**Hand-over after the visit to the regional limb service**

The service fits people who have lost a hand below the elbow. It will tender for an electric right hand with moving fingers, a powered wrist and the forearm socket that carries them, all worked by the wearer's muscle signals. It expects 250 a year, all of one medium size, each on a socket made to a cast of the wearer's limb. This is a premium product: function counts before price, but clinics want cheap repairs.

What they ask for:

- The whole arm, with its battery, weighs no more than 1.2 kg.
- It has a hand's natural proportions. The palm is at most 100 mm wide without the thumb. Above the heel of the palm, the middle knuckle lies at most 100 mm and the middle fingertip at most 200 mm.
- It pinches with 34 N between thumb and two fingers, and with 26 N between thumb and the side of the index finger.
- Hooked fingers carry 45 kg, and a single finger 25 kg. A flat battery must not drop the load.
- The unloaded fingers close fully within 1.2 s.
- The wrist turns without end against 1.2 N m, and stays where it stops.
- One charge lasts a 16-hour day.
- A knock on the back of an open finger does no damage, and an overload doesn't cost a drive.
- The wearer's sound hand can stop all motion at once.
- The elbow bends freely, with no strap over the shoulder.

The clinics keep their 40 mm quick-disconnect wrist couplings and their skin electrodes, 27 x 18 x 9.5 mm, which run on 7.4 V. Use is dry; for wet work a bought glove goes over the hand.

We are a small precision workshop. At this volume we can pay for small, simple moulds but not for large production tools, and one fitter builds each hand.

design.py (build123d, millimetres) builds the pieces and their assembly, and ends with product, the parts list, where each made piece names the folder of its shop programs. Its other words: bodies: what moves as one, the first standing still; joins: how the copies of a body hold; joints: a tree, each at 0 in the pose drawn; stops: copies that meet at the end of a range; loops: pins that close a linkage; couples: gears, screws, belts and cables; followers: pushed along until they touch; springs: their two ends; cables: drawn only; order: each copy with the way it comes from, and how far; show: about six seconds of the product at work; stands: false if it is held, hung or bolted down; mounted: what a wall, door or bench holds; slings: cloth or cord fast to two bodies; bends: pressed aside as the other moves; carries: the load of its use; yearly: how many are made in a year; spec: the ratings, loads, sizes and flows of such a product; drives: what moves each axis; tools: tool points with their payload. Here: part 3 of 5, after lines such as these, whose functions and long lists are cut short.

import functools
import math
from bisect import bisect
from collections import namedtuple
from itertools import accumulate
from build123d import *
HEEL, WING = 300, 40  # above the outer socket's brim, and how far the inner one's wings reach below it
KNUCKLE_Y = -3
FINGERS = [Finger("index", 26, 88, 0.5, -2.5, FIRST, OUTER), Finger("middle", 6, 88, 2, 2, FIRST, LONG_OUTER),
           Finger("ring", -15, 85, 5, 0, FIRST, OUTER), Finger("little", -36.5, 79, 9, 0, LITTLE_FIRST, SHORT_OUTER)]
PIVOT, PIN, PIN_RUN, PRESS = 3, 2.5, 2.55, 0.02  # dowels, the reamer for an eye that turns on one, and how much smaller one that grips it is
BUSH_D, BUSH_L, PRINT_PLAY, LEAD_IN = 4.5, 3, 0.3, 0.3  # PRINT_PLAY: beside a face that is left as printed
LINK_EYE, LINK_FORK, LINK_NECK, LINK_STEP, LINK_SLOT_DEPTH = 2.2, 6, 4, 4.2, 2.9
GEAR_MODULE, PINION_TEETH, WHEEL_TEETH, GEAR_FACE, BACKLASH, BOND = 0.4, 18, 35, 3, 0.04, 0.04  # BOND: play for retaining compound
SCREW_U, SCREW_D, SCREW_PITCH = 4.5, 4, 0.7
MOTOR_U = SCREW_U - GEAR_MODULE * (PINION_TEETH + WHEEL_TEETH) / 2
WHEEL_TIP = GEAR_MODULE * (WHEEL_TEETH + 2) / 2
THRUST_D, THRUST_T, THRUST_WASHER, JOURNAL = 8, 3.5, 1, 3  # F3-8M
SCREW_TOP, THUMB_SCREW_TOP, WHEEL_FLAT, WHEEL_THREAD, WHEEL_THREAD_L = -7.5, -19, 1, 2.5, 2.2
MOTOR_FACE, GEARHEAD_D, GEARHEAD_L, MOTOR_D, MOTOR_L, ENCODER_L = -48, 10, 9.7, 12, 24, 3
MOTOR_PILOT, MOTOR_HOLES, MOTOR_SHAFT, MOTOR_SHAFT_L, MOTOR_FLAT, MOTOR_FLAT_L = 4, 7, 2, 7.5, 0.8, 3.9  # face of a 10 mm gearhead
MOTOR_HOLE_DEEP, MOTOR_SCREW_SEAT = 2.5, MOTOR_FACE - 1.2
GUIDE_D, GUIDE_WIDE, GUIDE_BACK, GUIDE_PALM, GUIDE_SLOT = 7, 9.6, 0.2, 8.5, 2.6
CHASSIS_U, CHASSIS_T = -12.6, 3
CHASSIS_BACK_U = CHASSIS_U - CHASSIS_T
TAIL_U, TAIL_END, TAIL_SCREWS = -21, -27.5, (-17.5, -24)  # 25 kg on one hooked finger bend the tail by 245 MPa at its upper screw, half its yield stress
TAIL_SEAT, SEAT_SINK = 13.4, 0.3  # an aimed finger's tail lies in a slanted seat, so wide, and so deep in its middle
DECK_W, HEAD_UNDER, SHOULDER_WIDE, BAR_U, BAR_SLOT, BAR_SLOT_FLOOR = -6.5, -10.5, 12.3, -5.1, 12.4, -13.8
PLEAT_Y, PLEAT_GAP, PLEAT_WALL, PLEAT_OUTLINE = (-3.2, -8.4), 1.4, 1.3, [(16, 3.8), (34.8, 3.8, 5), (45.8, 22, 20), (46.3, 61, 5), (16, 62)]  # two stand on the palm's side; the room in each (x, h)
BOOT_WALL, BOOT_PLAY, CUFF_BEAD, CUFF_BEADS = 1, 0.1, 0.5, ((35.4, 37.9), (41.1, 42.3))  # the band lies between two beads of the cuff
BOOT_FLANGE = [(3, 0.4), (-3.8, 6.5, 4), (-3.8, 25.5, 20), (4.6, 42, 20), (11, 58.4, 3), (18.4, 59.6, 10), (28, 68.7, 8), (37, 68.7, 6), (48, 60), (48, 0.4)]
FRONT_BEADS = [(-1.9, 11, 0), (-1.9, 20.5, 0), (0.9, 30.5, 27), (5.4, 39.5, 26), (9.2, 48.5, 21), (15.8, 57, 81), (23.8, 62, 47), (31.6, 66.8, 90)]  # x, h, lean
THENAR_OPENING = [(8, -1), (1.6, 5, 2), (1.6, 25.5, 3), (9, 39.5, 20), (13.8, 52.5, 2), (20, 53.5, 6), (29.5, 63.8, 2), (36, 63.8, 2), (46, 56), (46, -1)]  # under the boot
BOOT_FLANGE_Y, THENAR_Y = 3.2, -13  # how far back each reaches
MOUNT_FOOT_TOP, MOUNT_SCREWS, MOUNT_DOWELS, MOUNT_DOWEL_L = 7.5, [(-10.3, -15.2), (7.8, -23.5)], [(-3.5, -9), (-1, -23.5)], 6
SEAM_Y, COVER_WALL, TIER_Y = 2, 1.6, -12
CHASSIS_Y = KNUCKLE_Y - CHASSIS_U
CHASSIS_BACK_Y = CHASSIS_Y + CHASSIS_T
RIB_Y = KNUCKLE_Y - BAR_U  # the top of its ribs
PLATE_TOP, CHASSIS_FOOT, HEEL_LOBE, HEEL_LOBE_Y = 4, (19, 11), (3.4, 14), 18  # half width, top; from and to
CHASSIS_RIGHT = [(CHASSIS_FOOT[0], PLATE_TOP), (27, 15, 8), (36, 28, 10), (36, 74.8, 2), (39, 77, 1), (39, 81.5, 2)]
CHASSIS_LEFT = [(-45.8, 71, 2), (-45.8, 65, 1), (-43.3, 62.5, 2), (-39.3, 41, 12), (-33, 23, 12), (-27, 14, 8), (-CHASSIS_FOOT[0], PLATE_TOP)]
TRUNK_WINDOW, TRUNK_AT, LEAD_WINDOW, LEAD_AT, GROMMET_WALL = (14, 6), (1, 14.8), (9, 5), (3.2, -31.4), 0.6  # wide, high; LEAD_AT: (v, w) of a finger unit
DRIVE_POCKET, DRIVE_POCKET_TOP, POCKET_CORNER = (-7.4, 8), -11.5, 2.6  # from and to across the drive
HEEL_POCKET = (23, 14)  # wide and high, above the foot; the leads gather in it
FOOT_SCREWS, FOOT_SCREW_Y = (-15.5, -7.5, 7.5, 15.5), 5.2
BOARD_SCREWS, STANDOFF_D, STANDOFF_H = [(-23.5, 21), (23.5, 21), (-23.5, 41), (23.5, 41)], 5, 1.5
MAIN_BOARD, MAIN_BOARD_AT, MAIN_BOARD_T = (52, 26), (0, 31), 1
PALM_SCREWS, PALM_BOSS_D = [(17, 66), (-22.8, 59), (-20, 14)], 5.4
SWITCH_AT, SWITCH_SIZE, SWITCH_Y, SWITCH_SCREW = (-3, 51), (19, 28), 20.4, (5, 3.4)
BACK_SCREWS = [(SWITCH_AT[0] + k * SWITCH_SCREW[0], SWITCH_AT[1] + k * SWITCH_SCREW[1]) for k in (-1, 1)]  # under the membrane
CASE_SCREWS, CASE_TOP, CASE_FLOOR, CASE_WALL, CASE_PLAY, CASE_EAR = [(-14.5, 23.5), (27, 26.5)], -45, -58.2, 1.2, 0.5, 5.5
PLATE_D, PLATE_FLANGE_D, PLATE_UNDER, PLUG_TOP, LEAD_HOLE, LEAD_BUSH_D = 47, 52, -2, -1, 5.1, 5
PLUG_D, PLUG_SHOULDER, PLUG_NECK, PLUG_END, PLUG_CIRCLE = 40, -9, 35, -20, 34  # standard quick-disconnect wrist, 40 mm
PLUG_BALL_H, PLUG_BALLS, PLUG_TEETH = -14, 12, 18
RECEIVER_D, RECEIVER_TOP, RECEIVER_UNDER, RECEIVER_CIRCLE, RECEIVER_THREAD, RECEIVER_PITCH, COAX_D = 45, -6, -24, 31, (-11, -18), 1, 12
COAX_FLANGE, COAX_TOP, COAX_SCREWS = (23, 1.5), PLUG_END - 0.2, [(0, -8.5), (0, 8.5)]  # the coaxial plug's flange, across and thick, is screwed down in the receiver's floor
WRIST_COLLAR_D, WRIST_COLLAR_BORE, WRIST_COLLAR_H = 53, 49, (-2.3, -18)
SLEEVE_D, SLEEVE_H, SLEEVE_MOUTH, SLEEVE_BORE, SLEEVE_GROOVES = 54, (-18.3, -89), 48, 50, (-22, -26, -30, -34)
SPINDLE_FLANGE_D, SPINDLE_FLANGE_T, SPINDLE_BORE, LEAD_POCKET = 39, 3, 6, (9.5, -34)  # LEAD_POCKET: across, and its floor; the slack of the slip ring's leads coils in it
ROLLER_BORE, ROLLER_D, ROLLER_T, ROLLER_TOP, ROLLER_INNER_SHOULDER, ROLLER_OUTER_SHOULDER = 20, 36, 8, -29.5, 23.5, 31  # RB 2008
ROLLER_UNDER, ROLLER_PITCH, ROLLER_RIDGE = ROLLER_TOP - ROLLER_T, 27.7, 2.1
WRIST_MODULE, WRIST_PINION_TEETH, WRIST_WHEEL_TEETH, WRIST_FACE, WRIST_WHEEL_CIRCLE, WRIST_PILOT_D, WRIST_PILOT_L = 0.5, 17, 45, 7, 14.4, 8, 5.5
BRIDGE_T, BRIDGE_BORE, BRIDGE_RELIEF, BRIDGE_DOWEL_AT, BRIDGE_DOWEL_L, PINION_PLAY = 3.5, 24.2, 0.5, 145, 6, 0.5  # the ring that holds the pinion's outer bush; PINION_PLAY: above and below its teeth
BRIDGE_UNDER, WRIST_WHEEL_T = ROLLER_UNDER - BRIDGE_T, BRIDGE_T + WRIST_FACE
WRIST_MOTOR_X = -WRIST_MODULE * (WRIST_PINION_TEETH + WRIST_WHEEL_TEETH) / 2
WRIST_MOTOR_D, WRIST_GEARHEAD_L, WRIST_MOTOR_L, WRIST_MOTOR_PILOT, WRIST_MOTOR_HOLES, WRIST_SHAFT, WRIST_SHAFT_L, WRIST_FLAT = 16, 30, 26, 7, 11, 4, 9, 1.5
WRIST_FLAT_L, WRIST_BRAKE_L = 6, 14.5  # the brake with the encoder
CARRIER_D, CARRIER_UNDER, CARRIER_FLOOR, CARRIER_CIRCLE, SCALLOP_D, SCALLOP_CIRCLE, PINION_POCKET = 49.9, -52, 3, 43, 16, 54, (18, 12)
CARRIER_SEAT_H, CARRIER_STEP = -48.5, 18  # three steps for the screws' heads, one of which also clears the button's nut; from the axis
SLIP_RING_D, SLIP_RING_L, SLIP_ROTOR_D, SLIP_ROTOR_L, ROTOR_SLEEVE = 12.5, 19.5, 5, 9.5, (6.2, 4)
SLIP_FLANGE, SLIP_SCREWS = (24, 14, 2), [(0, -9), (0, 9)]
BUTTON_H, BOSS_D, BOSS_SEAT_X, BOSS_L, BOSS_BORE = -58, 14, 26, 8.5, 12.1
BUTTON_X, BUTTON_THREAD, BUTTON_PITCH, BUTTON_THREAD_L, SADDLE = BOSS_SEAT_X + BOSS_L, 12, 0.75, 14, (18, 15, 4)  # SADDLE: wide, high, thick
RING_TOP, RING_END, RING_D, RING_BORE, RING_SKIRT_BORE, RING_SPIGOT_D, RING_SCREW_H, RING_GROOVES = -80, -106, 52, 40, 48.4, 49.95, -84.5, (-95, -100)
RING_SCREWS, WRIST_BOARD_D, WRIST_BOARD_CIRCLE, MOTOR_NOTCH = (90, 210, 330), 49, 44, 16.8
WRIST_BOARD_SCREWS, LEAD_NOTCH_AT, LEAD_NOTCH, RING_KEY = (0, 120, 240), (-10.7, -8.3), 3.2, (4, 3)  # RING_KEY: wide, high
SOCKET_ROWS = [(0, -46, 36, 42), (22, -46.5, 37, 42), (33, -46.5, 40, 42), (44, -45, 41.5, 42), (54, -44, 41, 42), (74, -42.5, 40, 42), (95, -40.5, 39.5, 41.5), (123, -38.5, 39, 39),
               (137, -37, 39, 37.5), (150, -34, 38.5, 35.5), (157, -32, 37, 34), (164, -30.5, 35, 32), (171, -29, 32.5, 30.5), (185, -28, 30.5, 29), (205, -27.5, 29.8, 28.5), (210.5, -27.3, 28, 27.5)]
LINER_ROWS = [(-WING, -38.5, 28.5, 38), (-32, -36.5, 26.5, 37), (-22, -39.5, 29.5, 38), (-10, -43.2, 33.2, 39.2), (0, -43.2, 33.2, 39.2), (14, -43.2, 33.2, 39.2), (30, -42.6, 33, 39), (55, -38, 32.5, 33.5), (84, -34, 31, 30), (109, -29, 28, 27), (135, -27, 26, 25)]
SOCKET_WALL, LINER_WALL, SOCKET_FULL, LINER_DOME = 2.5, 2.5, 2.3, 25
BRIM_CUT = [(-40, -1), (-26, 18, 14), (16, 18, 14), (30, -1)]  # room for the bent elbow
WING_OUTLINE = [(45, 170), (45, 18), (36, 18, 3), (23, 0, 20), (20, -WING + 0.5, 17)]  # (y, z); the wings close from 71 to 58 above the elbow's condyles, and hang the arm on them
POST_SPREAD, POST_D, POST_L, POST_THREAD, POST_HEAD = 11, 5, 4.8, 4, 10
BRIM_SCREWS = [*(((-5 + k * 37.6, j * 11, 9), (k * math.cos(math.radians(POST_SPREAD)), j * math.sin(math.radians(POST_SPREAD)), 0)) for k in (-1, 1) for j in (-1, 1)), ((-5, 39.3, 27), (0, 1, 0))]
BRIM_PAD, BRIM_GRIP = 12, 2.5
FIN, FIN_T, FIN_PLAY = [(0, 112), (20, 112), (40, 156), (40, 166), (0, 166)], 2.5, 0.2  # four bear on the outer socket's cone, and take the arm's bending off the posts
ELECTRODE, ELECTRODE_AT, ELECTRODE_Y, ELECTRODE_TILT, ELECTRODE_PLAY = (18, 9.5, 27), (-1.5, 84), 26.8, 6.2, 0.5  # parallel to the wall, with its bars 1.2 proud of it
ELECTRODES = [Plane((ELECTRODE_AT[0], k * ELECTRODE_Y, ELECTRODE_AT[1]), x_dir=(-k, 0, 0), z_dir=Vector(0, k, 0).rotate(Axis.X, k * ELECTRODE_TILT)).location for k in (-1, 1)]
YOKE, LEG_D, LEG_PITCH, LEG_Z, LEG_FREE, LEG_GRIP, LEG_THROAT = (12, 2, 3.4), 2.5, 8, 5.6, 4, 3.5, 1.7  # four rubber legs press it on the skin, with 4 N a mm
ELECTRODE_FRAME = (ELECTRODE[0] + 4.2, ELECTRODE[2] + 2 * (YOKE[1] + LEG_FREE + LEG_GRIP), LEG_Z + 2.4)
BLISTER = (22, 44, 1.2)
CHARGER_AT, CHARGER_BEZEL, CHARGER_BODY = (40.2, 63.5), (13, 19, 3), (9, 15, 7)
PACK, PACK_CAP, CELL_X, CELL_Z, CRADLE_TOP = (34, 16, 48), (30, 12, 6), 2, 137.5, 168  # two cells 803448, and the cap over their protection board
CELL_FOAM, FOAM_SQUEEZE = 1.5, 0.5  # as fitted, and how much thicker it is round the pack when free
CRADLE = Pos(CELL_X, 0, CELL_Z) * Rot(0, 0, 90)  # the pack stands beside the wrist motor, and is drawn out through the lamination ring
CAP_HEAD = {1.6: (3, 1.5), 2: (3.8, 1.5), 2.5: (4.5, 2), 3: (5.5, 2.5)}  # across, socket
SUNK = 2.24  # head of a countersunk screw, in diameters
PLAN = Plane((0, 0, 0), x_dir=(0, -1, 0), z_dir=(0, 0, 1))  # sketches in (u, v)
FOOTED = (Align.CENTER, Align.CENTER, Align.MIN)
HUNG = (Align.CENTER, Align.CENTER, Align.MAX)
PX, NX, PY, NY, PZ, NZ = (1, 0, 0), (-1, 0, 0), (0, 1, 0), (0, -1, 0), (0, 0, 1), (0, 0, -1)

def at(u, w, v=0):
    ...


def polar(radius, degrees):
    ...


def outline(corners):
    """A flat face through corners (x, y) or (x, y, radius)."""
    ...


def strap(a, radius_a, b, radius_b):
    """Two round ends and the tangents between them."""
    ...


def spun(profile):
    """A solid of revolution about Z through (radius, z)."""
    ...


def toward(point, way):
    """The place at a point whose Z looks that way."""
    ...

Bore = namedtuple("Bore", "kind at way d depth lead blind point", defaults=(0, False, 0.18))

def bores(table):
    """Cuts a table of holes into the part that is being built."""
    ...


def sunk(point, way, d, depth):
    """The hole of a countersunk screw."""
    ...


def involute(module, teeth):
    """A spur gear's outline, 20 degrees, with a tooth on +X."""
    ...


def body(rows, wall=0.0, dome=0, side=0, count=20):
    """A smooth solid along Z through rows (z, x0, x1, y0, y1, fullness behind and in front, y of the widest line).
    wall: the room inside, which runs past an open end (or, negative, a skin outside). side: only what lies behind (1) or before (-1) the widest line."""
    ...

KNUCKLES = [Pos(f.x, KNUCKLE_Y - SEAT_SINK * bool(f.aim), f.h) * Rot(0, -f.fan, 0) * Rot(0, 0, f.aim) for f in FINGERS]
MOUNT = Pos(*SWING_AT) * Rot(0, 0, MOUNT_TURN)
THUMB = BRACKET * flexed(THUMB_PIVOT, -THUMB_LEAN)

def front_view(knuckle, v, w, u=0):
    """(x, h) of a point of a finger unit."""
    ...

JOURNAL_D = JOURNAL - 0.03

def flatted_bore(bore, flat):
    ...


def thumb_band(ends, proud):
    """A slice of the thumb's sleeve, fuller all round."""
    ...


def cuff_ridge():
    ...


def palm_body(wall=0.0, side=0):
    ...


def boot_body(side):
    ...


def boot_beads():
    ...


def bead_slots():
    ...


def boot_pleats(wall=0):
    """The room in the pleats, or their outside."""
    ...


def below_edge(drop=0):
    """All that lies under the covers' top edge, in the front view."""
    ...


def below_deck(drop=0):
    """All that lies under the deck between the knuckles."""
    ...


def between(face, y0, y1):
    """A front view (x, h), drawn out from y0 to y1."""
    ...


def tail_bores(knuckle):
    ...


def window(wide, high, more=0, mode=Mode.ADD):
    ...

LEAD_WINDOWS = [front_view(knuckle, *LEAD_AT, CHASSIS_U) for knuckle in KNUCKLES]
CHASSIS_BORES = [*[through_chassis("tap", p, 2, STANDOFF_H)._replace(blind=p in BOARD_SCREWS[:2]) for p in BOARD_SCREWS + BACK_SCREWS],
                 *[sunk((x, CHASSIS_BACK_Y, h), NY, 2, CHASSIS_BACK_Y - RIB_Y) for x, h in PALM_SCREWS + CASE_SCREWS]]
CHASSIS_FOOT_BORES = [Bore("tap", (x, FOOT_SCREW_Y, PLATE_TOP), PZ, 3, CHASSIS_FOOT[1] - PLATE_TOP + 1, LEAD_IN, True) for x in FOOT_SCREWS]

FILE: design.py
def chassis(seated):
    """With slots and seats for these fingers."""
    deck = [front_view(knuckle, v, DECK_W, CHASSIS_U) for knuckle in KNUCKLES for v in (BAR_SLOT / 2, -BAR_SLOT / 2)]
    half = BAR_SLOT / 2
    with BuildPart() as part:
        with BuildSketch(Plane.XZ.offset(-CHASSIS_BACK_Y)):
            add(outline(CHASSIS_RIGHT + deck + CHASSIS_LEFT))
            with Locations(TRUNK_AT):
                window(*TRUNK_WINDOW, mode=Mode.SUBTRACT)
            with Locations(*LEAD_WINDOWS):
                window(*LEAD_WINDOW, mode=Mode.SUBTRACT)
        extrude(amount=CHASSIS_BACK_Y - RIB_Y)
        with BuildSketch(Plane.XZ.offset(-CHASSIS_Y)):  # a pocket for each drive leaves ribs between them; the little finger's is open to the side
            for knuckle, left in zip(KNUCKLES, (1, 1, 1, 2)):
                sides = [(DRIVE_POCKET[1], CASE_FLOOR), (DRIVE_POCKET[1], DRIVE_POCKET_TOP), (left * DRIVE_POCKET[0], DRIVE_POCKET_TOP), (left * DRIVE_POCKET[0], CASE_FLOOR)]
                add(outline([(*front_view(knuckle, v, w, MOTOR_U), POCKET_CORNER) for v, w in sides]))
            with Locations((0, CHASSIS_FOOT[1])):
                RectangleRounded(*HEEL_POCKET, POCKET_CORNER, align=(Align.CENTER, Align.MIN))
        extrude(amount=CHASSIS_Y - RIB_Y, mode=Mode.SUBTRACT)
        with BuildSketch(Plane.XZ.offset(-CHASSIS_BACK_Y)):  # two heels, over which a carried load prises the foot
            with Locations(*[(k * sum(HEEL_LOBE) / 2, PLATE_TOP) for k in (-1, 1)]):
                Rectangle(HEEL_LOBE[1] - HEEL_LOBE[0], CHASSIS_FOOT[1] - PLATE_TOP - 1, align=(Align.CENTER, Align.MIN))
        extrude(amount=CHASSIS_BACK_Y - HEEL_LOBE_Y)
        with BuildSketch(Plane.XZ.offset(-CHASSIS_BACK_Y)):
            with Locations(*BOARD_SCREWS, *BACK_SCREWS):
                Circle(STANDOFF_D / 2)
        extrude(amount=-STANDOFF_H)
        for f in seated:
            knuckle = KNUCKLES[FINGERS.index(f)]
            seat = Plane(knuckle * Plane.XZ.offset(CHASSIS_BACK_U).location)
            with BuildSketch(seat):
                add(outline([(half + 1.5, DECK_W + 1), (half, DECK_W - 0.5), (half, BAR_SLOT_FLOOR, 1.6), (-half, BAR_SLOT_FLOOR, 1.6), (-half, DECK_W - 0.5), (-half - 1.5, DECK_W + 1)]))
            extrude(amount=12, both=True, mode=Mode.SUBTRACT)
            if f.aim:
                with BuildSketch(seat), Locations((0, TAIL_END - 0.5)):
                    RectangleRounded(TAIL_SEAT, 30, 1.6, align=(Align.CENTER, Align.MIN))
                extrude(amount=-1, mode=Mode.SUBTRACT)
            bores(tail_bores(knuckle))
        bores(CHASSIS_BORES + CHASSIS_FOOT_BORES)
    return part.part


def make_chassis():
    """A ribbed plate behind the drives, with a foot on the wrist plate and a slotted bar for the knuckle blocks."""
    return chassis(FINGERS)


def insert_bores(points, y):
    return [Bore("flat", (x, y, h), NY, 3, 3, 0, True) for x, h in points] + [Bore("flat", (x, y, h), NY, 2.3, 4.5, 0, True) for x, h in points]


def gear_cup(more, floor, top):
    with BuildPart() as cup:
        with BuildSketch(PLAN.offset(floor)):
            add(strap((SCREW_U, 0), WHEEL_TIP + more, (CHASSIS_U, 0), WHEEL_TIP + more))
        extrude(amount=top - floor)
    return cup.part


def make_gear_case():
    """One band of four half cups, which covers the spur gears; the chassis's pockets are their other halves."""
    with BuildPart() as case:
        for knuckle in KNUCKLES:
            add(knuckle * gear_cup(CASE_PLAY + CASE_WALL, CASE_FLOOR - CASE_WALL, CASE_TOP))
        with BuildSketch(Plane.XZ.offset(-RIB_Y)):  # a web joins the cups
            add(outline([*(front_view(knuckle, 0, CASE_TOP - 0.5) for knuckle in KNUCKLES), *(front_view(knuckle, 0, CASE_FLOOR) for knuckle in KNUCKLES[::-1])]))
        extrude(amount=SCREW_U - BAR_U + 2)
        with BuildSketch(Plane.XZ.offset(-RIB_Y)):  # ears for the screws
            for x, h in CASE_SCREWS:
                add(strap((x, h), PALM_BOSS_D / 2, (x, h + 4), PALM_BOSS_D / 2))
        extrude(amount=CASE_EAR)
        for knuckle in KNUCKLES:
            add(knuckle * gear_cup(CASE_PLAY, CASE_FLOOR, CASE_TOP + 5), mode=Mode.SUBTRACT)
        with Locations((0, RIB_Y, 0)):
            Box(120, 30, 120, align=(Align.CENTER, Align.MIN, Align.CENTER), mode=Mode.SUBTRACT)
        with Locations(KNUCKLES[3] * Pos(-5.5, 0, CASE_TOP)):  # open toward the cover, which stands close here
            Box(10, 40, 40, align=(Align.MAX, Align.CENTER, Align.CENTER), mode=Mode.SUBTRACT)
        bores(insert_bores(CASE_SCREWS, RIB_Y))
    return case.part

def make_palm_cover():
    with BuildPart() as room:
        add(palm_body(COVER_WALL))
        add(between(below_deck(COVER_WALL), TIER_Y + COVER_WALL, 40).fuse(between(below_edge(COVER_WALL), -40, 40)), mode=Mode.INTERSECT)
    with BuildPart() as cover:
        add(palm_body(side=-1))
        add(between(below_deck(), TIER_Y, 40).fuse(between(below_edge(), -40, 40)), mode=Mode.INTERSECT)
        with BuildPart(mode=Mode.SUBTRACT):
            add(room.part)
            with BuildSketch(Plane.XZ.offset(-CHASSIS_Y)):  # posts stay standing in it
                with Locations(*PALM_SCREWS):
                    Circle(PALM_BOSS_D / 2)
            extrude(amount=50, mode=Mode.SUBTRACT)
        with BuildSketch(Plane.XZ.offset(-RIB_Y)):  # and reach on to the chassis's ribs
            with Locations(*PALM_SCREWS):
                Circle(PALM_BOSS_D / 2)
        extrude(amount=RIB_Y - SEAM_Y)
        for f, knuckle in zip(FINGERS, KNUCKLES):  # ways for knuckle block and link; an aimed block's flares, so that the cover goes straight on
            with Locations(knuckle * Pos(at(-TIER_Y + KNUCKLE_Y + 0.05, -18))):
                for turn in {0, -f.aim}:
                    Box(GUIDE_WIDE + 0.6, 14.5, 16, rotation=(0, 0, turn), align=(Align.CENTER, Align.MIN, Align.MIN), mode=Mode.SUBTRACT)
                Box(LINK_FORK + 0.8, 7.2, 16, align=(Align.CENTER, Align.MAX, Align.MIN), mode=Mode.SUBTRACT)
            with Locations(knuckle * Pos(at(BAR_U + PRINT_PLAY, HEAD_UNDER))):
                Box(SHOULDER_WIDE + 2 * PRINT_PLAY, 2, 6, align=(Align.CENTER, Align.MIN, Align.MIN), mode=Mode.SUBTRACT)
        add(between(outline(THENAR_OPENING), -40, THENAR_Y), mode=Mode.SUBTRACT)
        add(bead_slots(), mode=Mode.SUBTRACT)
        Cylinder(PLATE_D / 2 + 0.15, PLATE_TOP + 0.2, align=FOOTED, mode=Mode.SUBTRACT)
        bores(insert_bores(PALM_SCREWS, RIB_Y))
    return cover.part


def make_back_cover():
    with BuildPart() as cover:
        add(palm_body(side=1))
        add(between(below_edge(), -40, 40), mode=Mode.INTERSECT)
        with BuildPart(mode=Mode.SUBTRACT):
            add(palm_body(COVER_WALL))
            add(between(below_edge(COVER_WALL), -40, 40), mode=Mode.INTERSECT)
            with BuildSketch(Plane.XZ.offset(COVER_WALL - SWITCH_Y)):  # the floor of the switch's recess stays standing in it
                with Locations(SWITCH_AT):
                    Ellipse(SWITCH_SIZE[0] / 2 + 1.5, SWITCH_SIZE[1] / 2 + 1.5)
            extrude(amount=-5, mode=Mode.SUBTRACT)
        with BuildSketch(Plane.XZ.offset(-SWITCH_Y)):  # two posts
            with Locations(*BACK_SCREWS):
                Circle(STANDOFF_D / 2 + 0.3)
        extrude(amount=SWITCH_Y - CHASSIS_BACK_Y - STANDOFF_H)
        with BuildSketch(Plane.XZ.offset(-SWITCH_Y)):
            with Locations(SWITCH_AT):
                Ellipse(SWITCH_SIZE[0] / 2 + 0.2, SWITCH_SIZE[1] / 2 + 0.2)
        extrude(amount=-3, mode=Mode.SUBTRACT)
        add(between(outline([(CHASSIS_RIGHT[4][0] + 0.2, 70), (CHASSIS_RIGHT[4][0] + 0.2, 85), (CHASSIS_LEFT[1][0] - 0.2, 85), (CHASSIS_LEFT[1][0] - 0.2, 64.6),
                             (CHASSIS_LEFT[2][0] - 0.2, 62.1), (CHASSIS_LEFT[2][0] + 0.4, 58), (-30, 58)]), 0, CHASSIS_BACK_Y + 0.15), mode=Mode.SUBTRACT)
        for knuckle in KNUCKLES:  # notches for the tails
            with Locations(knuckle * Pos(at(TAIL_U - PRINT_PLAY, -18))):
                Box(SHOULDER_WIDE + 2 * PRINT_PLAY, CHASSIS_U - TAIL_U, 10, align=(Align.CENTER, Align.MAX, Align.MIN), mode=Mode.SUBTRACT)
        add(bead_slots()[len(FRONT_BEADS):], mode=Mode.SUBTRACT)
        Cylinder(PLATE_D / 2 + 0.15, PLATE_TOP + 0.2, align=FOOTED, mode=Mode.SUBTRACT)
        bores([sunk((x, SWITCH_Y, h), NY, 2, SWITCH_Y - CHASSIS_BACK_Y) for x, h in BACK_SCREWS])
        bores([Bore("drill", (SWITCH_AT[0], SWITCH_Y, SWITCH_AT[1]), NY, 4, COVER_WALL + 1)])
    return cover.part


@functools.cache
def boot_envelope():
    """Flange, pleats, hood and cuff, before they are hollowed."""
    with BuildPart() as hood:
        add(boot_body(1))
        add([THUMB * thumb_band(ends, BOOT_WALL + CUFF_BEAD) for ends in CUFF_BEADS])
    with BuildPart() as envelope:
        add(palm_body(-BOOT_PLAY - BOOT_WALL))
        add(between(outline(BOOT_FLANGE), -40, BOOT_FLANGE_Y), mode=Mode.INTERSECT)
        add(boot_pleats(PLEAT_WALL))
        add(hood.part)
    return envelope.part


def make_thumb_boot():
    """A gaiter of soft neoprene, 30 Shore A. A band clamps its cuff on the thumb, and beads hold its hem in the palm cover and in the covers' seam.
    Its web dips deep between thumb and palm, and pays out with the folds and pleats: about 50 mm of rubber lie between the cuff and the nearest bead, and 68 or more toward the seam.
    So it is hardly stretched in opposition, and by about a fifth, at the uppermost bead in the seam, when the opposed thumb is wide open."""
    with BuildPart() as boot:
        add(boot_envelope())
        add(palm_body(-BOOT_PLAY), mode=Mode.SUBTRACT)
        add([boot_body(-1), *boot_pleats()], mode=Mode.SUBTRACT)
        add(THUMB * cuff_ridge(), mode=Mode.SUBTRACT)
        add(boot_beads())
    return boot.part


def make_main_board():
    with BuildPart() as board:
        with BuildSketch():
            RectangleRounded(*MAIN_BOARD, 3)
            with Locations(*[(MAIN_BOARD_AT[0] - x, h - MAIN_BOARD_AT[1]) for x, h in BOARD_SCREWS]):
                Circle(1.1, mode=Mode.SUBTRACT)
        extrude(amount=MAIN_BOARD_T)
    return board.part


# ================================================================ wrist
PLUG_SCREWS = [polar(PLUG_CIRCLE / 2, 90 + 120 * k) for k in range(3)]
PLATE_PROFILE = [(LEAD_HOLE / 2, PLATE_TOP), (PLATE_D / 2 - 0.5, PLATE_TOP), (PLATE_D / 2, PLATE_TOP - 0.5), (PLATE_D / 2, 0), (PLATE_FLANGE_D / 2 - 0.3, 0), (PLATE_FLANGE_D / 2, -0.3),
                 (PLATE_FLANGE_D / 2, PLATE_UNDER + 0.3), (PLATE_FLANGE_D / 2 - 0.3, PLATE_UNDER), (PLUG_D / 2 + 0.33, PLATE_UNDER), (PLUG_D / 2 + 0.03, PLATE_UNDER + 0.3),
                 (PLUG_D / 2 + 0.03, PLUG_TOP), (LEAD_HOLE / 2, PLUG_TOP)]
PLATE_BORES = [*[sunk((x, y, PLATE_TOP), NZ, 2.5, PLATE_TOP - PLUG_TOP) for x, y in PLUG_SCREWS],
               *[sunk((x, FOOT_SCREW_Y, PLUG_TOP), PZ, 3, PLATE_TOP - PLUG_TOP) for x in FOOT_SCREWS],
               *[Bore("tap", (MOUNT * Pos(x, y, PLATE_TOP)).position, NZ, 3, PLATE_TOP - PLUG_TOP) for x, y in MOUNT_SCREWS],
               *[Bore("ream", (MOUNT * Pos(x, y, PLATE_TOP)).position, NZ, PIN - PRESS, MOUNT_DOWEL_L / 2, LEAD_IN, True) for x, y in MOUNT_DOWELS]]


def make_wrist_plate():
    with BuildPart() as plate:
        add(spun(PLATE_PROFILE))
        bores(PLATE_BORES)
    return plate.part


def make_wrist_collar():
    """The glossy ring round the receiver, on which it is screwed."""
    (top, under), r, bore, thread = WRIST_COLLAR_H, WRIST_COLLAR_D / 2, WRIST_COLLAR_BORE / 2, RECEIVER_D / 2
    with BuildPart() as collar:
        add(spun([(bore, top), (r - 0.5, top), (r, top - 0.5), (r, under + 0.3), (r - 0.3, under), (thread + 0.5, under), (thread, under + 0.5), (thread, RECEIVER_THREAD[0] - 1),
                  (bore, RECEIVER_THREAD[0] + 1)]))
    return collar.part


SLEEVE_HUB_TOP = RECEIVER_UNDER - SPINDLE_FLANGE_T - 0.7
SLEEVE_HUB_UNDER = ROLLER_UNDER + 0.2  # short of the narrowest bearing (7.9), so that the bridge clamps its ring
CARRIER_SCREWS = [polar(CARRIER_CIRCLE / 2, 120 * k) for k in range(3)]
SLEEVE_GROOVE = (1, 0.3)
SLEEVE_HUB_BORES = [Bore("tap", (x, y, SLEEVE_HUB_UNDER), PZ, 3, 6, 0, True) for x, y in CARRIER_SCREWS]
SLEEVE_SIDE_BORES = [sunk((*polar(SLEEVE_D / 2, a), RING_SCREW_H), (*polar(-1, a), 0), 2.5, 3) for a in RING_SCREWS]
BOSS_BORES = [Bore("flat", (SLEEVE_D / 2, 0, BUTTON_H), NX, BOSS_D + 0.1, SLEEVE_D / 2 - BOSS_SEAT_X, 0, True), Bore("drill", (BOSS_SEAT_X, 0, BUTTON_H), NX, BOSS_BORE, 3)]


def make_wrist_sleeve():
    """The rotator's housing, with the seat of its crossed roller bearing."""
    (top, under), r = SLEEVE_H, SLEEVE_D / 2
    with BuildPart() as sleeve:
        add(spun([(SLEEVE_MOUTH / 2, top), (r - 0.5, top), (r, top - 0.5), (r, under + 0.5), (r - 0.5, under), (SLEEVE_BORE / 2 + 0.4, under), (SLEEVE_BORE / 2, under + 0.4),
                  (SLEEVE_BORE / 2, SLEEVE_HUB_UNDER), (ROLLER_D / 2 + 0.4, SLEEVE_HUB_UNDER), (ROLLER_D / 2, SLEEVE_HUB_UNDER + 0.4), (ROLLER_D / 2, ROLLER_TOP),
                  (ROLLER_OUTER_SHOULDER / 2, ROLLER_TOP), (ROLLER_OUTER_SHOULDER / 2, SLEEVE_HUB_TOP), (SLEEVE_MOUTH / 2, SLEEVE_HUB_TOP)]))
        for h in SLEEVE_GROOVES:
            add(spun([(r + 1, h), (r + 1, h - SLEEVE_GROOVE[0]), (r - SLEEVE_GROOVE[1], h - SLEEVE_GROOVE[0]), (r - SLEEVE_GROOVE[1], h)]), mode=Mode.SUBTRACT)
        bores(SLEEVE_HUB_BORES + SLEEVE_SIDE_BORES + BOSS_BORES)
    return sleeve.part


def make_button_boss():
    """Stands the power button off the sleeve. Built along Z from its seat."""
    with BuildPart() as boss:
        Cylinder(BOSS_D / 2, BOSS_L, align=FOOTED)
        bores([Bore("drill", (0, 0, 0), PZ, BOSS_BORE, BOSS_L)])
    return boss.part


SADDLE_BORE = Bore("tap", (0, 0, -SADDLE[2]), PZ, BUTTON_THREAD, SADDLE[2])


def make_button_nut():
    """Curved to the sleeve's bore, so that it can't turn. Built along Z from its crown."""
    with BuildPart() as nut:
        with BuildSketch(Plane.XZ):
            Circle(SLEEVE_BORE / 2, align=(Align.CENTER, Align.MAX))
            with Locations((0, -SADDLE[2])):
                Rectangle(SADDLE[0], SADDLE[2] + 1, align=(Align.CENTER, Align.MIN), mode=Mode.INTERSECT)
        extrude(amount=SADDLE[1] / 2, both=True)
        bores([SADDLE_BORE])
    return nut.part


RECEIVER_SCREWS = [polar(RECEIVER_CIRCLE / 2, 45 + 90 * k) for k in range(4)]
WRIST_WHEEL_SCREWS = [polar(WRIST_WHEEL_CIRCLE / 2, 120 * k) for k in range(3)]
WRIST_WHEEL_DOWEL = polar(WRIST_WHEEL_CIRCLE / 2, 60)
SPINDLE_UNDER = RECEIVER_UNDER - SPINDLE_FLANGE_T
SPINDLE_END = ROLLER_UNDER + 0.15  # short of the narrowest bearing (7.925), so that the wheel clamps its ring
SPINDLE_PROFILE = [(LEAD_POCKET[0] / 2, RECEIVER_UNDER + 1), (COAX_D / 2 - 0.3, RECEIVER_UNDER + 1), (COAX_D / 2 - 0.02, RECEIVER_UNDER + 0.7), (COAX_D / 2 - 0.02, RECEIVER_UNDER),
                   (SPINDLE_FLANGE_D / 2, RECEIVER_UNDER), (SPINDLE_FLANGE_D / 2, SPINDLE_UNDER), (ROLLER_INNER_SHOULDER / 2, SPINDLE_UNDER), (ROLLER_INNER_SHOULDER / 2, ROLLER_TOP),
                   (ROLLER_BORE / 2, ROLLER_TOP), (ROLLER_BORE / 2, SPINDLE_END + 0.4), (ROLLER_BORE / 2 - 0.4, SPINDLE_END), (WRIST_PILOT_D / 2 - 0.01, SPINDLE_END),
                   (WRIST_PILOT_D / 2 - 0.01, SPINDLE_END - WRIST_PILOT_L + 0.3), (WRIST_PILOT_D / 2 - 0.31, SPINDLE_END - WRIST_PILOT_L)]
SPINDLE_INSIDE = [(SPINDLE_BORE / 2 + LEAD_IN, SPINDLE_END - WRIST_PILOT_L), (SPINDLE_BORE / 2, SPINDLE_END - WRIST_PILOT_L + LEAD_IN), (SPINDLE_BORE / 2, LEAD_POCKET[1]),
                  (LEAD_POCKET[0] / 2, LEAD_POCKET[1])]
SPINDLE_BORES = [*[sunk((x, y, SPINDLE_UNDER), PZ, 2.5, SPINDLE_FLANGE_T) for x, y in RECEIVER_SCREWS],
                 *[Bore("tap", (x, y, SPINDLE_END), PZ, 2.5, 6.2, 0, True) for x, y in WRIST_WHEEL_SCREWS], Bore("ream", (*WRIST_WHEEL_DOWEL, SPINDLE_END), PZ, PIN - PRESS, 4, LEAD_IN, True)]

SPINDLE_TOP_BORES = [Bore("tap", (x, y, RECEIVER_UNDER), NZ, 2, 4.8, 0, True) for x, y in COAX_SCREWS]


def make_spindle():
    with BuildPart() as spindle:
        add(spun(SPINDLE_PROFILE + SPINDLE_INSIDE))
        bores(SPINDLE_BORES + SPINDLE_TOP_BORES)
    return spindle.part


WRIST_WHEEL_BORES = [*[sunk((x, y, -WRIST_WHEEL_T), PZ, 2.5, WRIST_WHEEL_T) for x, y in WRIST_WHEEL_SCREWS], Bore("ream", (*WRIST_WHEEL_DOWEL, 0), NZ, PIN_RUN, WRIST_WHEEL_T, LEAD_IN)]
WRIST_WHEEL_SEAT = Bore("ream", (0, 0, 0), NZ, WRIST_PILOT_D, WRIST_WHEEL_T, 0.5)


def make_wrist_wheel():
    with BuildPart() as wheel:
        with BuildSketch():
            add(involute(WRIST_MODULE, WRIST_WHEEL_TEETH))
        extrude(amount=-WRIST_WHEEL_T)
        bores([WRIST_WHEEL_SEAT, *WRIST_WHEEL_BORES])
    return wheel.part


WRIST_PINION_TOP = BRIDGE_UNDER - PINION_PLAY  # of its teeth
PINION_BORE, PINION_FLAT = WRIST_SHAFT + BOND, WRIST_FLAT + BOND / 2
PINION_BORE_L = CARRIER_UNDER + WRIST_SHAFT_L - WRIST_PINION_TOP + WRIST_FACE + 0.1
PINION_CHIP_ROOM = Bore("drill", (0, 0, -WRIST_FACE), PZ, 2 * WRIST_FLAT, PINION_BORE_L + 0.3, (PINION_BORE + 2 * LEAD_IN) / 2 - WRIST_FLAT, True)
PINION_JOURNAL = [(JOURNAL_D / 2 - LEAD_IN, PINION_PLAY + BUSH_L), (JOURNAL_D / 2, PINION_PLAY + BUSH_L - LEAD_IN), (JOURNAL_D / 2, 0)]


def make_wrist_pinion():
    """Sits on the gearhead's flatted shaft, and runs in a bush beyond its teeth, which takes more than half of their side load."""
    with BuildPart() as pinion:
        with BuildSketch():
            add(involute(WRIST_MODULE, WRIST_PINION_TEETH))
        extrude(amount=-WRIST_FACE)
        add(spun([(0, PINION_JOURNAL[0][1]), *PINION_JOURNAL, (0, 0)]))
        with BuildSketch(Plane.XY.offset(-WRIST_FACE)):
            add(flatted_bore(PINION_BORE, PINION_FLAT))
        extrude(amount=PINION_BORE_L, mode=Mode.SUBTRACT)
        bores([PINION_CHIP_ROOM])
    return pinion.part


CARRIER_FLOOR_H = CARRIER_UNDER + CARRIER_FLOOR
CARRIER_SCALLOPS = [polar(SCALLOP_CIRCLE / 2, a) for a in (60, 300)]
WRIST_MOTOR_SCREWS = [(WRIST_MOTOR_X, k * WRIST_MOTOR_HOLES / 2) for k in (-1, 1)]
BRIDGE_DOWELS = [polar(CARRIER_CIRCLE / 2, k * BRIDGE_DOWEL_AT) for k in (-1, 1)]
CARRIER_BORES = [Bore("ream", (0, 0, CARRIER_UNDER), PZ, SLIP_RING_D + 0.05, CARRIER_FLOOR, LEAD_IN), Bore("ream", (WRIST_MOTOR_X, 0, CARRIER_UNDER), PZ, WRIST_MOTOR_PILOT, CARRIER_FLOOR, LEAD_IN),
                 *[Bore("tap", (x, y, CARRIER_UNDER), PZ, 2, CARRIER_FLOOR) for x, y in SLIP_SCREWS],
                 *[sunk((x, y, CARRIER_FLOOR_H), NZ, 2, CARRIER_FLOOR) for x, y in WRIST_MOTOR_SCREWS],
                 *[Bore("drill", (x, y, BRIDGE_UNDER), NZ, 3.2, BRIDGE_UNDER - CARRIER_SEAT_H) for x, y in CARRIER_SCREWS],
                 *[Bore("ream", (x, y, BRIDGE_UNDER), NZ, PIN - PRESS, BRIDGE_DOWEL_L / 2, LEAD_IN, True) for x, y in BRIDGE_DOWELS]]
BRIDGE_BORES = [Bore("flat", (0, 0, ROLLER_UNDER), NZ, ROLLER_OUTER_SHOULDER, BRIDGE_RELIEF), Bore("flat", (0, 0, ROLLER_UNDER), NZ, BRIDGE_BORE, BRIDGE_T),
                *[Bore("drill", (x, y, ROLLER_UNDER), NZ, 3.2, BRIDGE_T) for x, y in CARRIER_SCREWS]]
BRIDGE_SEATS = [Bore("ream", (WRIST_MOTOR_X, 0, BRIDGE_UNDER), PZ, BUSH_D, BRIDGE_T, LEAD_IN), *[Bore("ream", (x, y, BRIDGE_UNDER), PZ, PIN_RUN, BRIDGE_T, LEAD_IN) for x, y in BRIDGE_DOWELS]]


def carrier_outline():
    with BuildSketch() as shape:
        Circle(CARRIER_D / 2)
        with Locations(*CARRIER_SCALLOPS):
            Circle(SCALLOP_D / 2, mode=Mode.SUBTRACT)
    return shape.sketch


def make_pinion_bridge():
    """A ring, dowelled on the motor carrier: it holds the pinion's outer bush, and clamps the bearing's outer ring."""
    with BuildPart() as bridge:
        with BuildSketch(Plane.XY.offset(ROLLER_UNDER)):
            add(carrier_outline())
        extrude(amount=-BRIDGE_T)
        bores(BRIDGE_BORES + BRIDGE_SEATS)
    return bridge.part


def make_motor_carrier():
    """A cup round the wrist gears, which holds motor and slip ring."""
    with BuildPart() as carrier:
        with BuildSketch(Plane.XY.offset(BRIDGE_UNDER)):
            add(carrier_outline())
        extrude(amount=CARRIER_UNDER - BRIDGE_UNDER)
        with Locations((0, 0, CARRIER_SEAT_H)), PolarLocations(CARRIER_STEP, len(CARRIER_SCREWS)):
            Box(CARRIER_D / 2, CARRIER_D, CARRIER_SEAT_H - CARRIER_UNDER, align=(Align.MIN, Align.CENTER, Align.MAX), mode=Mode.SUBTRACT)
        with BuildSketch(Plane.XY.offset(CARRIER_FLOOR_H)):
            Circle(ROLLER_OUTER_SHOULDER / 2)
            with Locations((WRIST_MOTOR_X, 0)):
                SlotOverall(*PINION_POCKET, rotation=90)
        extrude(amount=BRIDGE_UNDER - CARRIER_FLOOR_H, mode=Mode.SUBTRACT)
        bores(CARRIER_BORES)
    return carrier.part


WRIST_BOARD_HOLES = [polar(WRIST_BOARD_CIRCLE / 2, a) for a in WRIST_BOARD_SCREWS]
RING_STEP, RING_GROOVE = SLEEVE_H[1] - 1, (2, 0.5)
RING_BORES = [*[Bore("tap", (*polar(RING_SPIGOT_D / 2, a), RING_SCREW_H), (*polar(-1, a), 0), 2.5, (RING_SPIGOT_D - RING_BORE) / 2 + 0.2) for a in RING_SCREWS],
              *[Bore("tap", (x, y, RING_TOP), NZ, 2, 5, 0, True) for x, y in WRIST_BOARD_HOLES]]


def make_lamination_ring():
    """Bonded into the socket by its grooved skirt, which stands on a ledge and is clocked by a key; the sleeve goes on its spigot."""
    r, spigot = RING_D / 2, RING_SPIGOT_D / 2
    with BuildPart() as ring:
        add(spun([(RING_BORE / 2, RING_TOP), (spigot - 0.5, RING_TOP), (spigot, RING_TOP - 0.5), (spigot, SLEEVE_H[1]), (r, SLEEVE_H[1]), (r, RING_END + 0.5), (r - 0.5, RING_END),
                  (RING_SKIRT_BORE / 2, RING_END), (RING_SKIRT_BORE / 2, RING_STEP - 1), (RING_BORE / 2, RING_STEP - 1)]))
        for h in RING_GROOVES:
            add(spun([(r + 1, h), (r + 1, h - RING_GROOVE[0]), (r - RING_GROOVE[1], h - RING_GROOVE[0]), (r - RING_GROOVE[1], h)]), mode=Mode.SUBTRACT)
        with Locations((WRIST_MOTOR_X, 0, RING_TOP)):
            Cylinder(MOTOR_NOTCH / 2, RING_TOP - RING_STEP + 1, align=HUNG, mode=Mode.SUBTRACT)
        with Locations((0, r, RING_END)):
            Box(RING_KEY[0] + PRINT_PLAY, 8, RING_KEY[1] + PRINT_PLAY, align=FOOTED, mode=Mode.SUBTRACT)
        bores(RING_BORES)
    return ring.part


def wrist_board_outline():
    with BuildSketch() as shape:
        Circle(WRIST_BOARD_D / 2)
        with Locations((WRIST_MOTOR_X - 5, 0)):
            SlotCenterToCenter(10, MOTOR_NOTCH + 0.4, mode=Mode.SUBTRACT)
        with Locations(LEAD_NOTCH_AT):  # for the motor's lead
            Circle(LEAD_NOTCH / 2, mode=Mode.SUBTRACT)
    return shape.sketch


def make_wrist_board():
    with BuildPart() as board:
        with BuildSketch():
            add(wrist_board_outline())
            with Locations(*WRIST_BOARD_HOLES):
                Circle(1.1, mode=Mode.SUBTRACT)
        extrude(amount=MAIN_BOARD_T)
    return board.part


# ================================================================ socket
def socket_rows(rows):
    return [(z, x0, x1, -deep, deep, (SOCKET_FULL if z < 160 else 2,) * 2, 0.3) for z, x0, x1, deep in rows]


def brim_pads(way):
    """Flat pads for the brim screws, on the outer wall (1) or the inner one (-1)."""
    for point, out in BRIM_SCREWS:
        with Locations(toward(point, Vector(out) * way)):
            Cylinder(BRIM_PAD / 2, BRIM_GRIP, align=FOOTED)
            Cylinder(BRIM_PAD / 2 + 0.2, 3, align=HUNG, mode=Mode.SUBTRACT)
            Cylinder(POST_D / 2 + 0.1, 6, align=FOOTED, mode=Mode.SUBTRACT)
            with Locations((0, 0, BRIM_GRIP)):
                Cylinder(POST_HEAD / 2 + 0.2, 3, align=FOOTED, mode=Mode.SUBTRACT)


def make_outer_socket():
    rows = socket_rows(SOCKET_ROWS)
    skirt = HEEL + RING_END
    with BuildPart() as socket:
        add(body(rows, count=40))
        for k in (-1, 1):  # low blisters over the electrodes
            with BuildSketch(Plane.XZ.offset(k * (SOCKET_ROWS[5][3] - 3))):
                with Locations(ELECTRODE_AT):
                    RectangleRounded(BLISTER[0] + 3, BLISTER[1] + 3, 7)
            with BuildSketch(Plane.XZ.offset(k * (SOCKET_ROWS[5][3] + BLISTER[2] - 0.9))):
                with Locations(ELECTRODE_AT):
                    RectangleRounded(BLISTER[0] - 3, BLISTER[1] - 3, 4)
            loft()
        with BuildPart(mode=Mode.SUBTRACT):
            add(body(rows, SOCKET_WALL, count=40))
            with Locations((0, 0, skirt - SOCKET_WALL)):
                Box(90, 90, 30, align=FOOTED, mode=Mode.SUBTRACT)
        with Locations((0, 0, skirt)):  # the lamination ring's seat, with its ledge and key
            Cylinder(RING_D / 2 + PRINT_PLAY / 2, 30, align=FOOTED, mode=Mode.SUBTRACT)
            Cylinder(RING_SKIRT_BORE / 2, 2 * SOCKET_WALL, align=HUNG, mode=Mode.SUBTRACT)
        with Locations((0, RING_SKIRT_BORE / 2, skirt)):
            Box(RING_KEY[0], 2.5, RING_KEY[1], align=(Align.CENTER, Align.MIN, Align.MIN))
        add(between(outline(BRIM_CUT), -50, 50), mode=Mode.SUBTRACT)
        with BuildSketch(Plane.YZ.offset(CHARGER_AT[0])):
            with Locations((0, CHARGER_AT[1])):
                RectangleRounded(CHARGER_BEZEL[0] + 0.4, CHARGER_BEZEL[1] + 0.4, 3.2)
        extrude(amount=3, mode=Mode.SUBTRACT)
        with Locations((CHARGER_AT[0], 0, CHARGER_AT[1])):
            Box(12, CHARGER_BODY[0] + PRINT_PLAY, CHARGER_BODY[1] + PRINT_PLAY, mode=Mode.SUBTRACT)
        brim_pads(1)
    return socket.part


def electrode_frame():
    """Stands round an electrode's window. The legs snap into keyholes in its ends."""
    (wide, long, high), throat = ELECTRODE_FRAME, LEG_THROAT / 2
    with BuildPart() as frame:
        with BuildSketch():
            RectangleRounded(wide, long, 4)
        extrude(amount=high)
        with Locations((0, 0, LEG_Z - YOKE[2] / 2 - ELECTRODE_PLAY)):
            Box(YOKE[0] + 4 * ELECTRODE_PLAY, long - 2 * LEG_GRIP, high, align=FOOTED, mode=Mode.SUBTRACT)
        with BuildSketch(Plane.XZ), Locations(*[(k * LEG_PITCH / 2, LEG_Z) for k in (-1, 1)]):
            Circle(LEG_D / 2)
            add(outline([(throat, 0), (throat, 1.4), (throat + 0.8, 2.6), (-throat - 0.8, 2.6), (-throat, 1.4), (-throat, 0)]))
        extrude(amount=long, both=True, mode=Mode.SUBTRACT)
    return frame.part


def make_inner_socket():
    """Follows the wearer's limb; the electrodes float in two windows, and a cradle on its end holds the battery."""
    rows = socket_rows(LINER_ROWS)
    with BuildPart() as liner:
        with BuildSketch(*[Plane.XZ.rotated((0, 0, 45 + 90 * k)) for k in range(4)]):
            add(outline(FIN))
        extrude(amount=FIN_T / 2, both=True)
        add(body(socket_rows(SOCKET_ROWS), SOCKET_WALL + FIN_PLAY, count=40), mode=Mode.INTERSECT)
        add(body(rows, dome=LINER_DOME, count=36))
        with BuildSketch(Plane(CRADLE).offset(-15)):
            RectangleRounded(PACK[0] + 2 * CELL_FOAM + 3, PACK[1] + 2 * CELL_FOAM + 3, 3)
        extrude(amount=CRADLE_TOP - CELL_Z + 15)
        with Locations(CRADLE * Pos(0, 0, -CELL_FOAM)):
            Box(PACK[0] + 2 * CELL_FOAM, PACK[1] + 2 * CELL_FOAM, PACK[2], align=FOOTED, mode=Mode.SUBTRACT)
        add([place * electrode_frame() for place in ELECTRODES])
        add(body(rows, LINER_WALL, dome=LINER_DOME, count=36), mode=Mode.SUBTRACT)
        with BuildSketch(*[Plane(place) for place in ELECTRODES]):
            RectangleRounded(ELECTRODE[0] + 2 * ELECTRODE_PLAY, ELECTRODE[2] + 2 * ELECTRODE_PLAY, 3 + ELECTRODE_PLAY)
        extrude(amount=ELECTRODE[1], both=True, mode=Mode.SUBTRACT)
        with BuildSketch(Plane.YZ):
            add(outline(WING_OUTLINE + [(-y, *rest) for y, *rest in WING_OUTLINE[::-1]]))
        extrude(amount=50, both=True, mode=Mode.INTERSECT)
        brim_pads(-1)
    return liner.part


# ================================================================ bought parts
def hex_socket(top, size, depth):
    with BuildSketch(Plane.XY.offset(top)) as socket:
        RegularPolygon(size / 2, 6, major_radius=False)
    extrude(socket.sketch, amount=-depth, mode=Mode.SUBTRACT)


def cross_recess(top, d):
    with Locations((0, 0, top)):
        Box(1.1 * d, 0.25 * d, 0.45 * d, align=HUNG, mode=Mode.SUBTRACT)
        Box(0.25 * d, 1.1 * d, 0.45 * d, align=HUNG, mode=Mode.SUBTRACT)


def shank(d, length):
    return [(0, -length), (0.38 * d, -length), (d / 2, 0.12 * d - length)]


@functools.cache
def make_cap_screw(d, length):
    head, key = CAP_HEAD[d]
    with BuildPart() as screw:
        add(spun([*shank(d, length), (d / 2, 0), (head / 2, 0), (head / 2, 0.9 * d), (head / 2 - 0.08 * d, d), (0, d)]))
        hex_socket(d, key, 0.55 * d)
    return screw.part


@functools.cache
def make_button_screw(d, length):
    head, high = 0.95 * d, 0.55 * d
    with BuildPart() as screw:
        add(spun([*shank(d, length), (d / 2, 0), (head, 0), (head, 0.2 * high), (0.75 * head, 0.7 * high), (0.45 * head, high), (0, high)]))
        hex_socket(high, 2 * d / 3, 0.35 * d)
    return screw.part


@functools.cache
def make_sunk_screw(d, length):
    with BuildPart() as screw:
        add(spun([*shank(d, length), (d / 2, (1 - SUNK) * d / 2), (SUNK * d / 2, 0), (0, 0)]))
        hex_socket(0, 0.65 * d, 0.44 * d)
    return screw.part

@functools.cache
def make_pan_screw(d, length, tapping=False):
    head, high = (0.95 * d, 0.83 * d) if tapping else (d, 0.8 * d)
    point = [(0, -length), (0.1 * d, -length), (d / 2, 0.8 * d - length)] if tapping else shank(d, length)
    with BuildPart() as screw:
        add(spun([*point, (d / 2, 0), (head, 0), (head, 0.5 * high), (0.85 * head, 0.82 * high), (0.6 * head, high), (0, high)]))
        cross_recess(high, d)
    return screw.part


@functools.cache
def make_set_screw(d, length):
    with BuildPart() as screw:
        add(spun([*shank(d, length), (d / 2, 0), (0, 0)]))
        hex_socket(0, 0.45 * d, 0.58 * d)
    return screw.part


@functools.cache
def make_dowel(d, length):
    with BuildPart() as dowel:
        Cylinder(d / 2, length, align=FOOTED)
        chamfer(dowel.edges().filter_by(GeomType.CIRCLE), d / 10)
    return dowel.part


@functools.cache
def make_bush(bore, d, length):
    with BuildPart() as bush:
        add(spun([(bore / 2 + 0.15, 0), (d / 2 - 0.18, 0), (d / 2, 0.5), (d / 2, length - 0.5), (d / 2 - 0.18, length), (bore / 2 + 0.15, length), (bore / 2, length - 0.15), (bore / 2, 0.15)]))
    return bush.part


def make_wheel_nut():
    with BuildPart() as nut:
        with BuildSketch():
            RegularPolygon(2.5, 6, major_radius=False)
            Circle(WHEEL_THREAD / 2, mode=Mode.SUBTRACT)
        extrude(amount=2)
    return nut.part


def make_insert():
    with BuildPart() as insert:
        add(spun([(1, 0), (1.5, 0), (1.5, -3), (1, -3)]))
    return insert.part


def make_thrust_seat_washer():
    """The housing washer of the thrust bearing, with its caged balls."""
    with BuildPart() as washer:
        add(spun([(JOURNAL / 2 + 0.1, 0), (THRUST_D / 2, 0), (THRUST_D / 2, THRUST_WASHER), (THRUST_D / 2 - 0.5, THRUST_WASHER), (THRUST_D / 2 - 0.5, THRUST_T - THRUST_WASHER),
                  (JOURNAL / 2 + 0.4, THRUST_T - THRUST_WASHER), (JOURNAL / 2 + 0.4, THRUST_WASHER), (JOURNAL / 2 + 0.1, THRUST_WASHER)]))
    return washer.part


def make_thrust_shaft_washer():
    with BuildPart() as washer:
        add(spun([(JOURNAL / 2, THRUST_T - THRUST_WASHER), (THRUST_D / 2 - 0.1, THRUST_T - THRUST_WASHER), (THRUST_D / 2 - 0.1, THRUST_T), (JOURNAL / 2, THRUST_T)]))
    return washer.part


MOTOR_THREADS = [(k * MOTOR_HOLES / 2, 0) for k in (-1, 1)]


def make_gear_motor():
    """Gearhead, motor and encoder, from the mounting face along +Z."""
    end = GEARHEAD_L + MOTOR_L
    with BuildPart() as motor:
        add(spun([(0, 4), (MOTOR_SHAFT / 2 + 0.02, 4), (MOTOR_SHAFT / 2 + 0.02, -1), (MOTOR_PILOT / 2 - 0.01, -1), (MOTOR_PILOT / 2 - 0.01, 0), (GEARHEAD_D / 2, 0), (GEARHEAD_D / 2, GEARHEAD_L),
                  (MOTOR_D / 2, GEARHEAD_L), (MOTOR_D / 2, end), (MOTOR_D / 2 - 0.4, end), (MOTOR_D / 2 - 0.4, end + ENCODER_L), (0, end + ENCODER_L)]))
        bores([Bore("flat", (x, y, 0), PZ, 1.6, MOTOR_HOLE_DEEP) for x, y in MOTOR_THREADS])
    return motor.part


def flatted_shaft(d, length, flat, flat_length):
    with BuildPart() as shaft:
        with Locations((0, 0, 4)):
            Cylinder(d / 2, length + 4, align=HUNG)
        with Locations((flat, 0, flat_length - length)):
            Box(d, d, flat_length, align=(Align.MIN, Align.CENTER, Align.MAX), mode=Mode.SUBTRACT)
    return shaft.part


def make_motor_shaft():
    return flatted_shaft(MOTOR_SHAFT, MOTOR_SHAFT_L, MOTOR_FLAT, MOTOR_FLAT_L)


WRIST_MOTOR_THREADS = [(0, k * WRIST_MOTOR_HOLES / 2) for k in (-1, 1)]


def make_wrist_motor():
    """Gearhead, motor, brake and encoder, from the mounting face along +Z."""
    r, end = WRIST_MOTOR_D / 2, WRIST_GEARHEAD_L + WRIST_MOTOR_L
    with BuildPart() as motor:
        add(spun([(0, 4), (WRIST_SHAFT / 2 + 0.02, 4), (WRIST_SHAFT / 2 + 0.02, -2), (WRIST_MOTOR_PILOT / 2 - 0.01, -2), (WRIST_MOTOR_PILOT / 2 - 0.01, 0), (r, 0), (r, WRIST_GEARHEAD_L),
                  (r - 0.2, WRIST_GEARHEAD_L), (r - 0.2, end), (r, end), (r, end + WRIST_BRAKE_L), (0, end + WRIST_BRAKE_L)]))
        bores([Bore("flat", (x, y, 0), PZ, 2, 4) for x, y in WRIST_MOTOR_THREADS])
    return motor.part


def make_wrist_motor_shaft():
    return flatted_shaft(WRIST_SHAFT, WRIST_SHAFT_L, WRIST_FLAT, WRIST_FLAT_L)


def make_roller_inner_ring():
    """With the row of crossed rollers as one ridge."""
    r, pitch, middle = ROLLER_BORE / 2, ROLLER_PITCH / 2, ROLLER_T / 2
    with BuildPart() as ring:
        add(spun([(r + 0.4, 0), (pitch - 0.25, 0), (pitch - 0.25, middle - ROLLER_RIDGE), (pitch, middle - ROLLER_RIDGE), (pitch + ROLLER_RIDGE, middle), (pitch, middle + ROLLER_RIDGE),
                  (pitch - 0.25, middle + ROLLER_RIDGE), (pitch - 0.25, ROLLER_T), (r + 0.4, ROLLER_T), (r, ROLLER_T - 0.4), (r, 0.4)]))
    return ring.part


def make_roller_outer_ring():
    r, track, middle = ROLLER_D / 2, ROLLER_PITCH / 2 + 0.25, ROLLER_T / 2
    with BuildPart() as ring:
        add(spun([(track, 0), (r - 0.4, 0), (r, 0.4), (r, ROLLER_T - 0.4), (r - 0.4, ROLLER_T), (track, ROLLER_T), (track, middle + ROLLER_RIDGE), (track + ROLLER_RIDGE, middle),
                  (track, middle - ROLLER_RIDGE)]))
    return ring.part


def make_wrist_plug():
    """The hand's half of the quick-disconnect: a ring of locking balls, a toothed crown and the coaxial socket."""
    with BuildPart() as plug:
        add(spun([(LEAD_HOLE / 2, PLUG_TOP), (PLUG_D / 2 - 0.3, PLUG_TOP), (PLUG_D / 2, PLUG_TOP - 0.3), (PLUG_D / 2, PLUG_SHOULDER), (PLUG_NECK / 2, PLUG_SHOULDER), (PLUG_NECK / 2, PLUG_END + 0.6),
                  (PLUG_NECK / 2 - 0.6, PLUG_END), (COAX_D / 2 + 0.05, PLUG_END), (COAX_D / 2 + 0.05, PLUG_TOP - 3), (LEAD_HOLE / 2, PLUG_TOP - 3)]))
        with Locations((0, 0, PLUG_BALL_H)), PolarLocations(PLUG_NECK / 2 - 0.9, PLUG_BALLS, 15):
            Sphere(1.5, rotation=(0, 90, 0))
        with Locations((0, 0, PLUG_END)), PolarLocations(PLUG_NECK / 2, PLUG_TEETH):
            Box(5, 2.6, 2, align=FOOTED, mode=Mode.SUBTRACT)
        bores([Bore("flat", (x, y, PLUG_TOP), NZ, 2.5, 6) for x, y in PLUG_SCREWS])
    return plug.part


def make_wrist_receiver():
    """The arm's half: a groove for the balls, and teeth that mesh with the crown."""
    bore, neck = PLUG_D / 2 + 0.05, PLUG_NECK / 2 + 0.05
    with BuildPart() as receiver:
        add(spun([(bore + 0.5, RECEIVER_TOP), (RECEIVER_D / 2 - 0.8, RECEIVER_TOP), (RECEIVER_D / 2 - 0.8, RECEIVER_THREAD[0]), (RECEIVER_D / 2, RECEIVER_THREAD[0]), (RECEIVER_D / 2, RECEIVER_THREAD[1]),
                  (RECEIVER_D / 2 + 0.8, RECEIVER_THREAD[1]), (RECEIVER_D / 2 + 0.8, RECEIVER_THREAD[1] - 1.5), (SPINDLE_FLANGE_D / 2 + 1, RECEIVER_UNDER), (COAX_D / 2, RECEIVER_UNDER),
                  (COAX_D / 2, PLUG_END - 0.1), (neck, PLUG_END - 0.1), (neck, PLUG_BALL_H - 1.3), (neck + 0.6, PLUG_BALL_H - 0.8), (neck + 0.6, PLUG_BALL_H + 0.8), (neck, PLUG_BALL_H + 1.3),
                  (neck, PLUG_SHOULDER - 0.8), (neck + 0.8, PLUG_SHOULDER), (bore, PLUG_SHOULDER), (bore, RECEIVER_TOP - 0.5)]))
        with Locations((0, 0, PLUG_END - 0.2)), PolarLocations(PLUG_NECK / 2 - 0.6, PLUG_TEETH // 3):
            Box(2.4, 2.5, 2, align=FOOTED)
        bores([Bore("flat", (x, y, RECEIVER_UNDER), PZ, 2.5, 3.6) for x, y in RECEIVER_SCREWS])
        bores([Bore("flat", (0, 0, PLUG_END), NZ, COAX_FLANGE[0] + 0.2, PLUG_END - COAX_TOP + COAX_FLANGE[1]), *[Bore("drill", (x, y, PLUG_END), NZ, 2.2, PLUG_END - RECEIVER_UNDER) for x, y in COAX_SCREWS]])
    return receiver.part


def make_coaxial_plug():
    r, rim, seat, end = COAX_D / 2, COAX_FLANGE[0] / 2, COAX_TOP - COAX_FLANGE[1], RECEIVER_UNDER + 1.2
    with BuildPart() as plug:
        add(spun([(0, PLUG_TOP - 3.2), (r - 1, PLUG_TOP - 3.2), (r, PLUG_TOP - 4.2), (r, COAX_TOP), (rim, COAX_TOP), (rim, seat), (r - 0.03, seat), (r - 0.03, end + LEAD_IN), (r - 0.03 - LEAD_IN, end), (0, end)]))
        with Locations((0, 0, end)), PolarLocations(2.6, 4):  # solder tags
            Box(0.5, 2, 2.2, align=HUNG)
        bores([sunk((x, y, COAX_TOP), NZ, 2, COAX_FLANGE[1]) for x, y in COAX_SCREWS])
    return plug.part


def make_slip_ring():
    with BuildPart() as capsule:
        add(spun([(0, -SLIP_RING_L), (SLIP_RING_D / 2, -SLIP_RING_L), (SLIP_RING_D / 2, 0), (SLIP_ROTOR_D / 2 + 0.03, 0), (SLIP_ROTOR_D / 2 + 0.03, -10), (0, -10)]))
        with BuildSketch(Plane.XY.offset(-CARRIER_FLOOR)):  # flange
            SlotOverall(*SLIP_FLANGE[:2], rotation=90)
            Circle(SLIP_RING_D / 2 - 1, mode=Mode.SUBTRACT)
            with Locations(*SLIP_SCREWS):
                Circle(1.2, mode=Mode.SUBTRACT)
        extrude(amount=-SLIP_FLANGE[2])
    return capsule.part
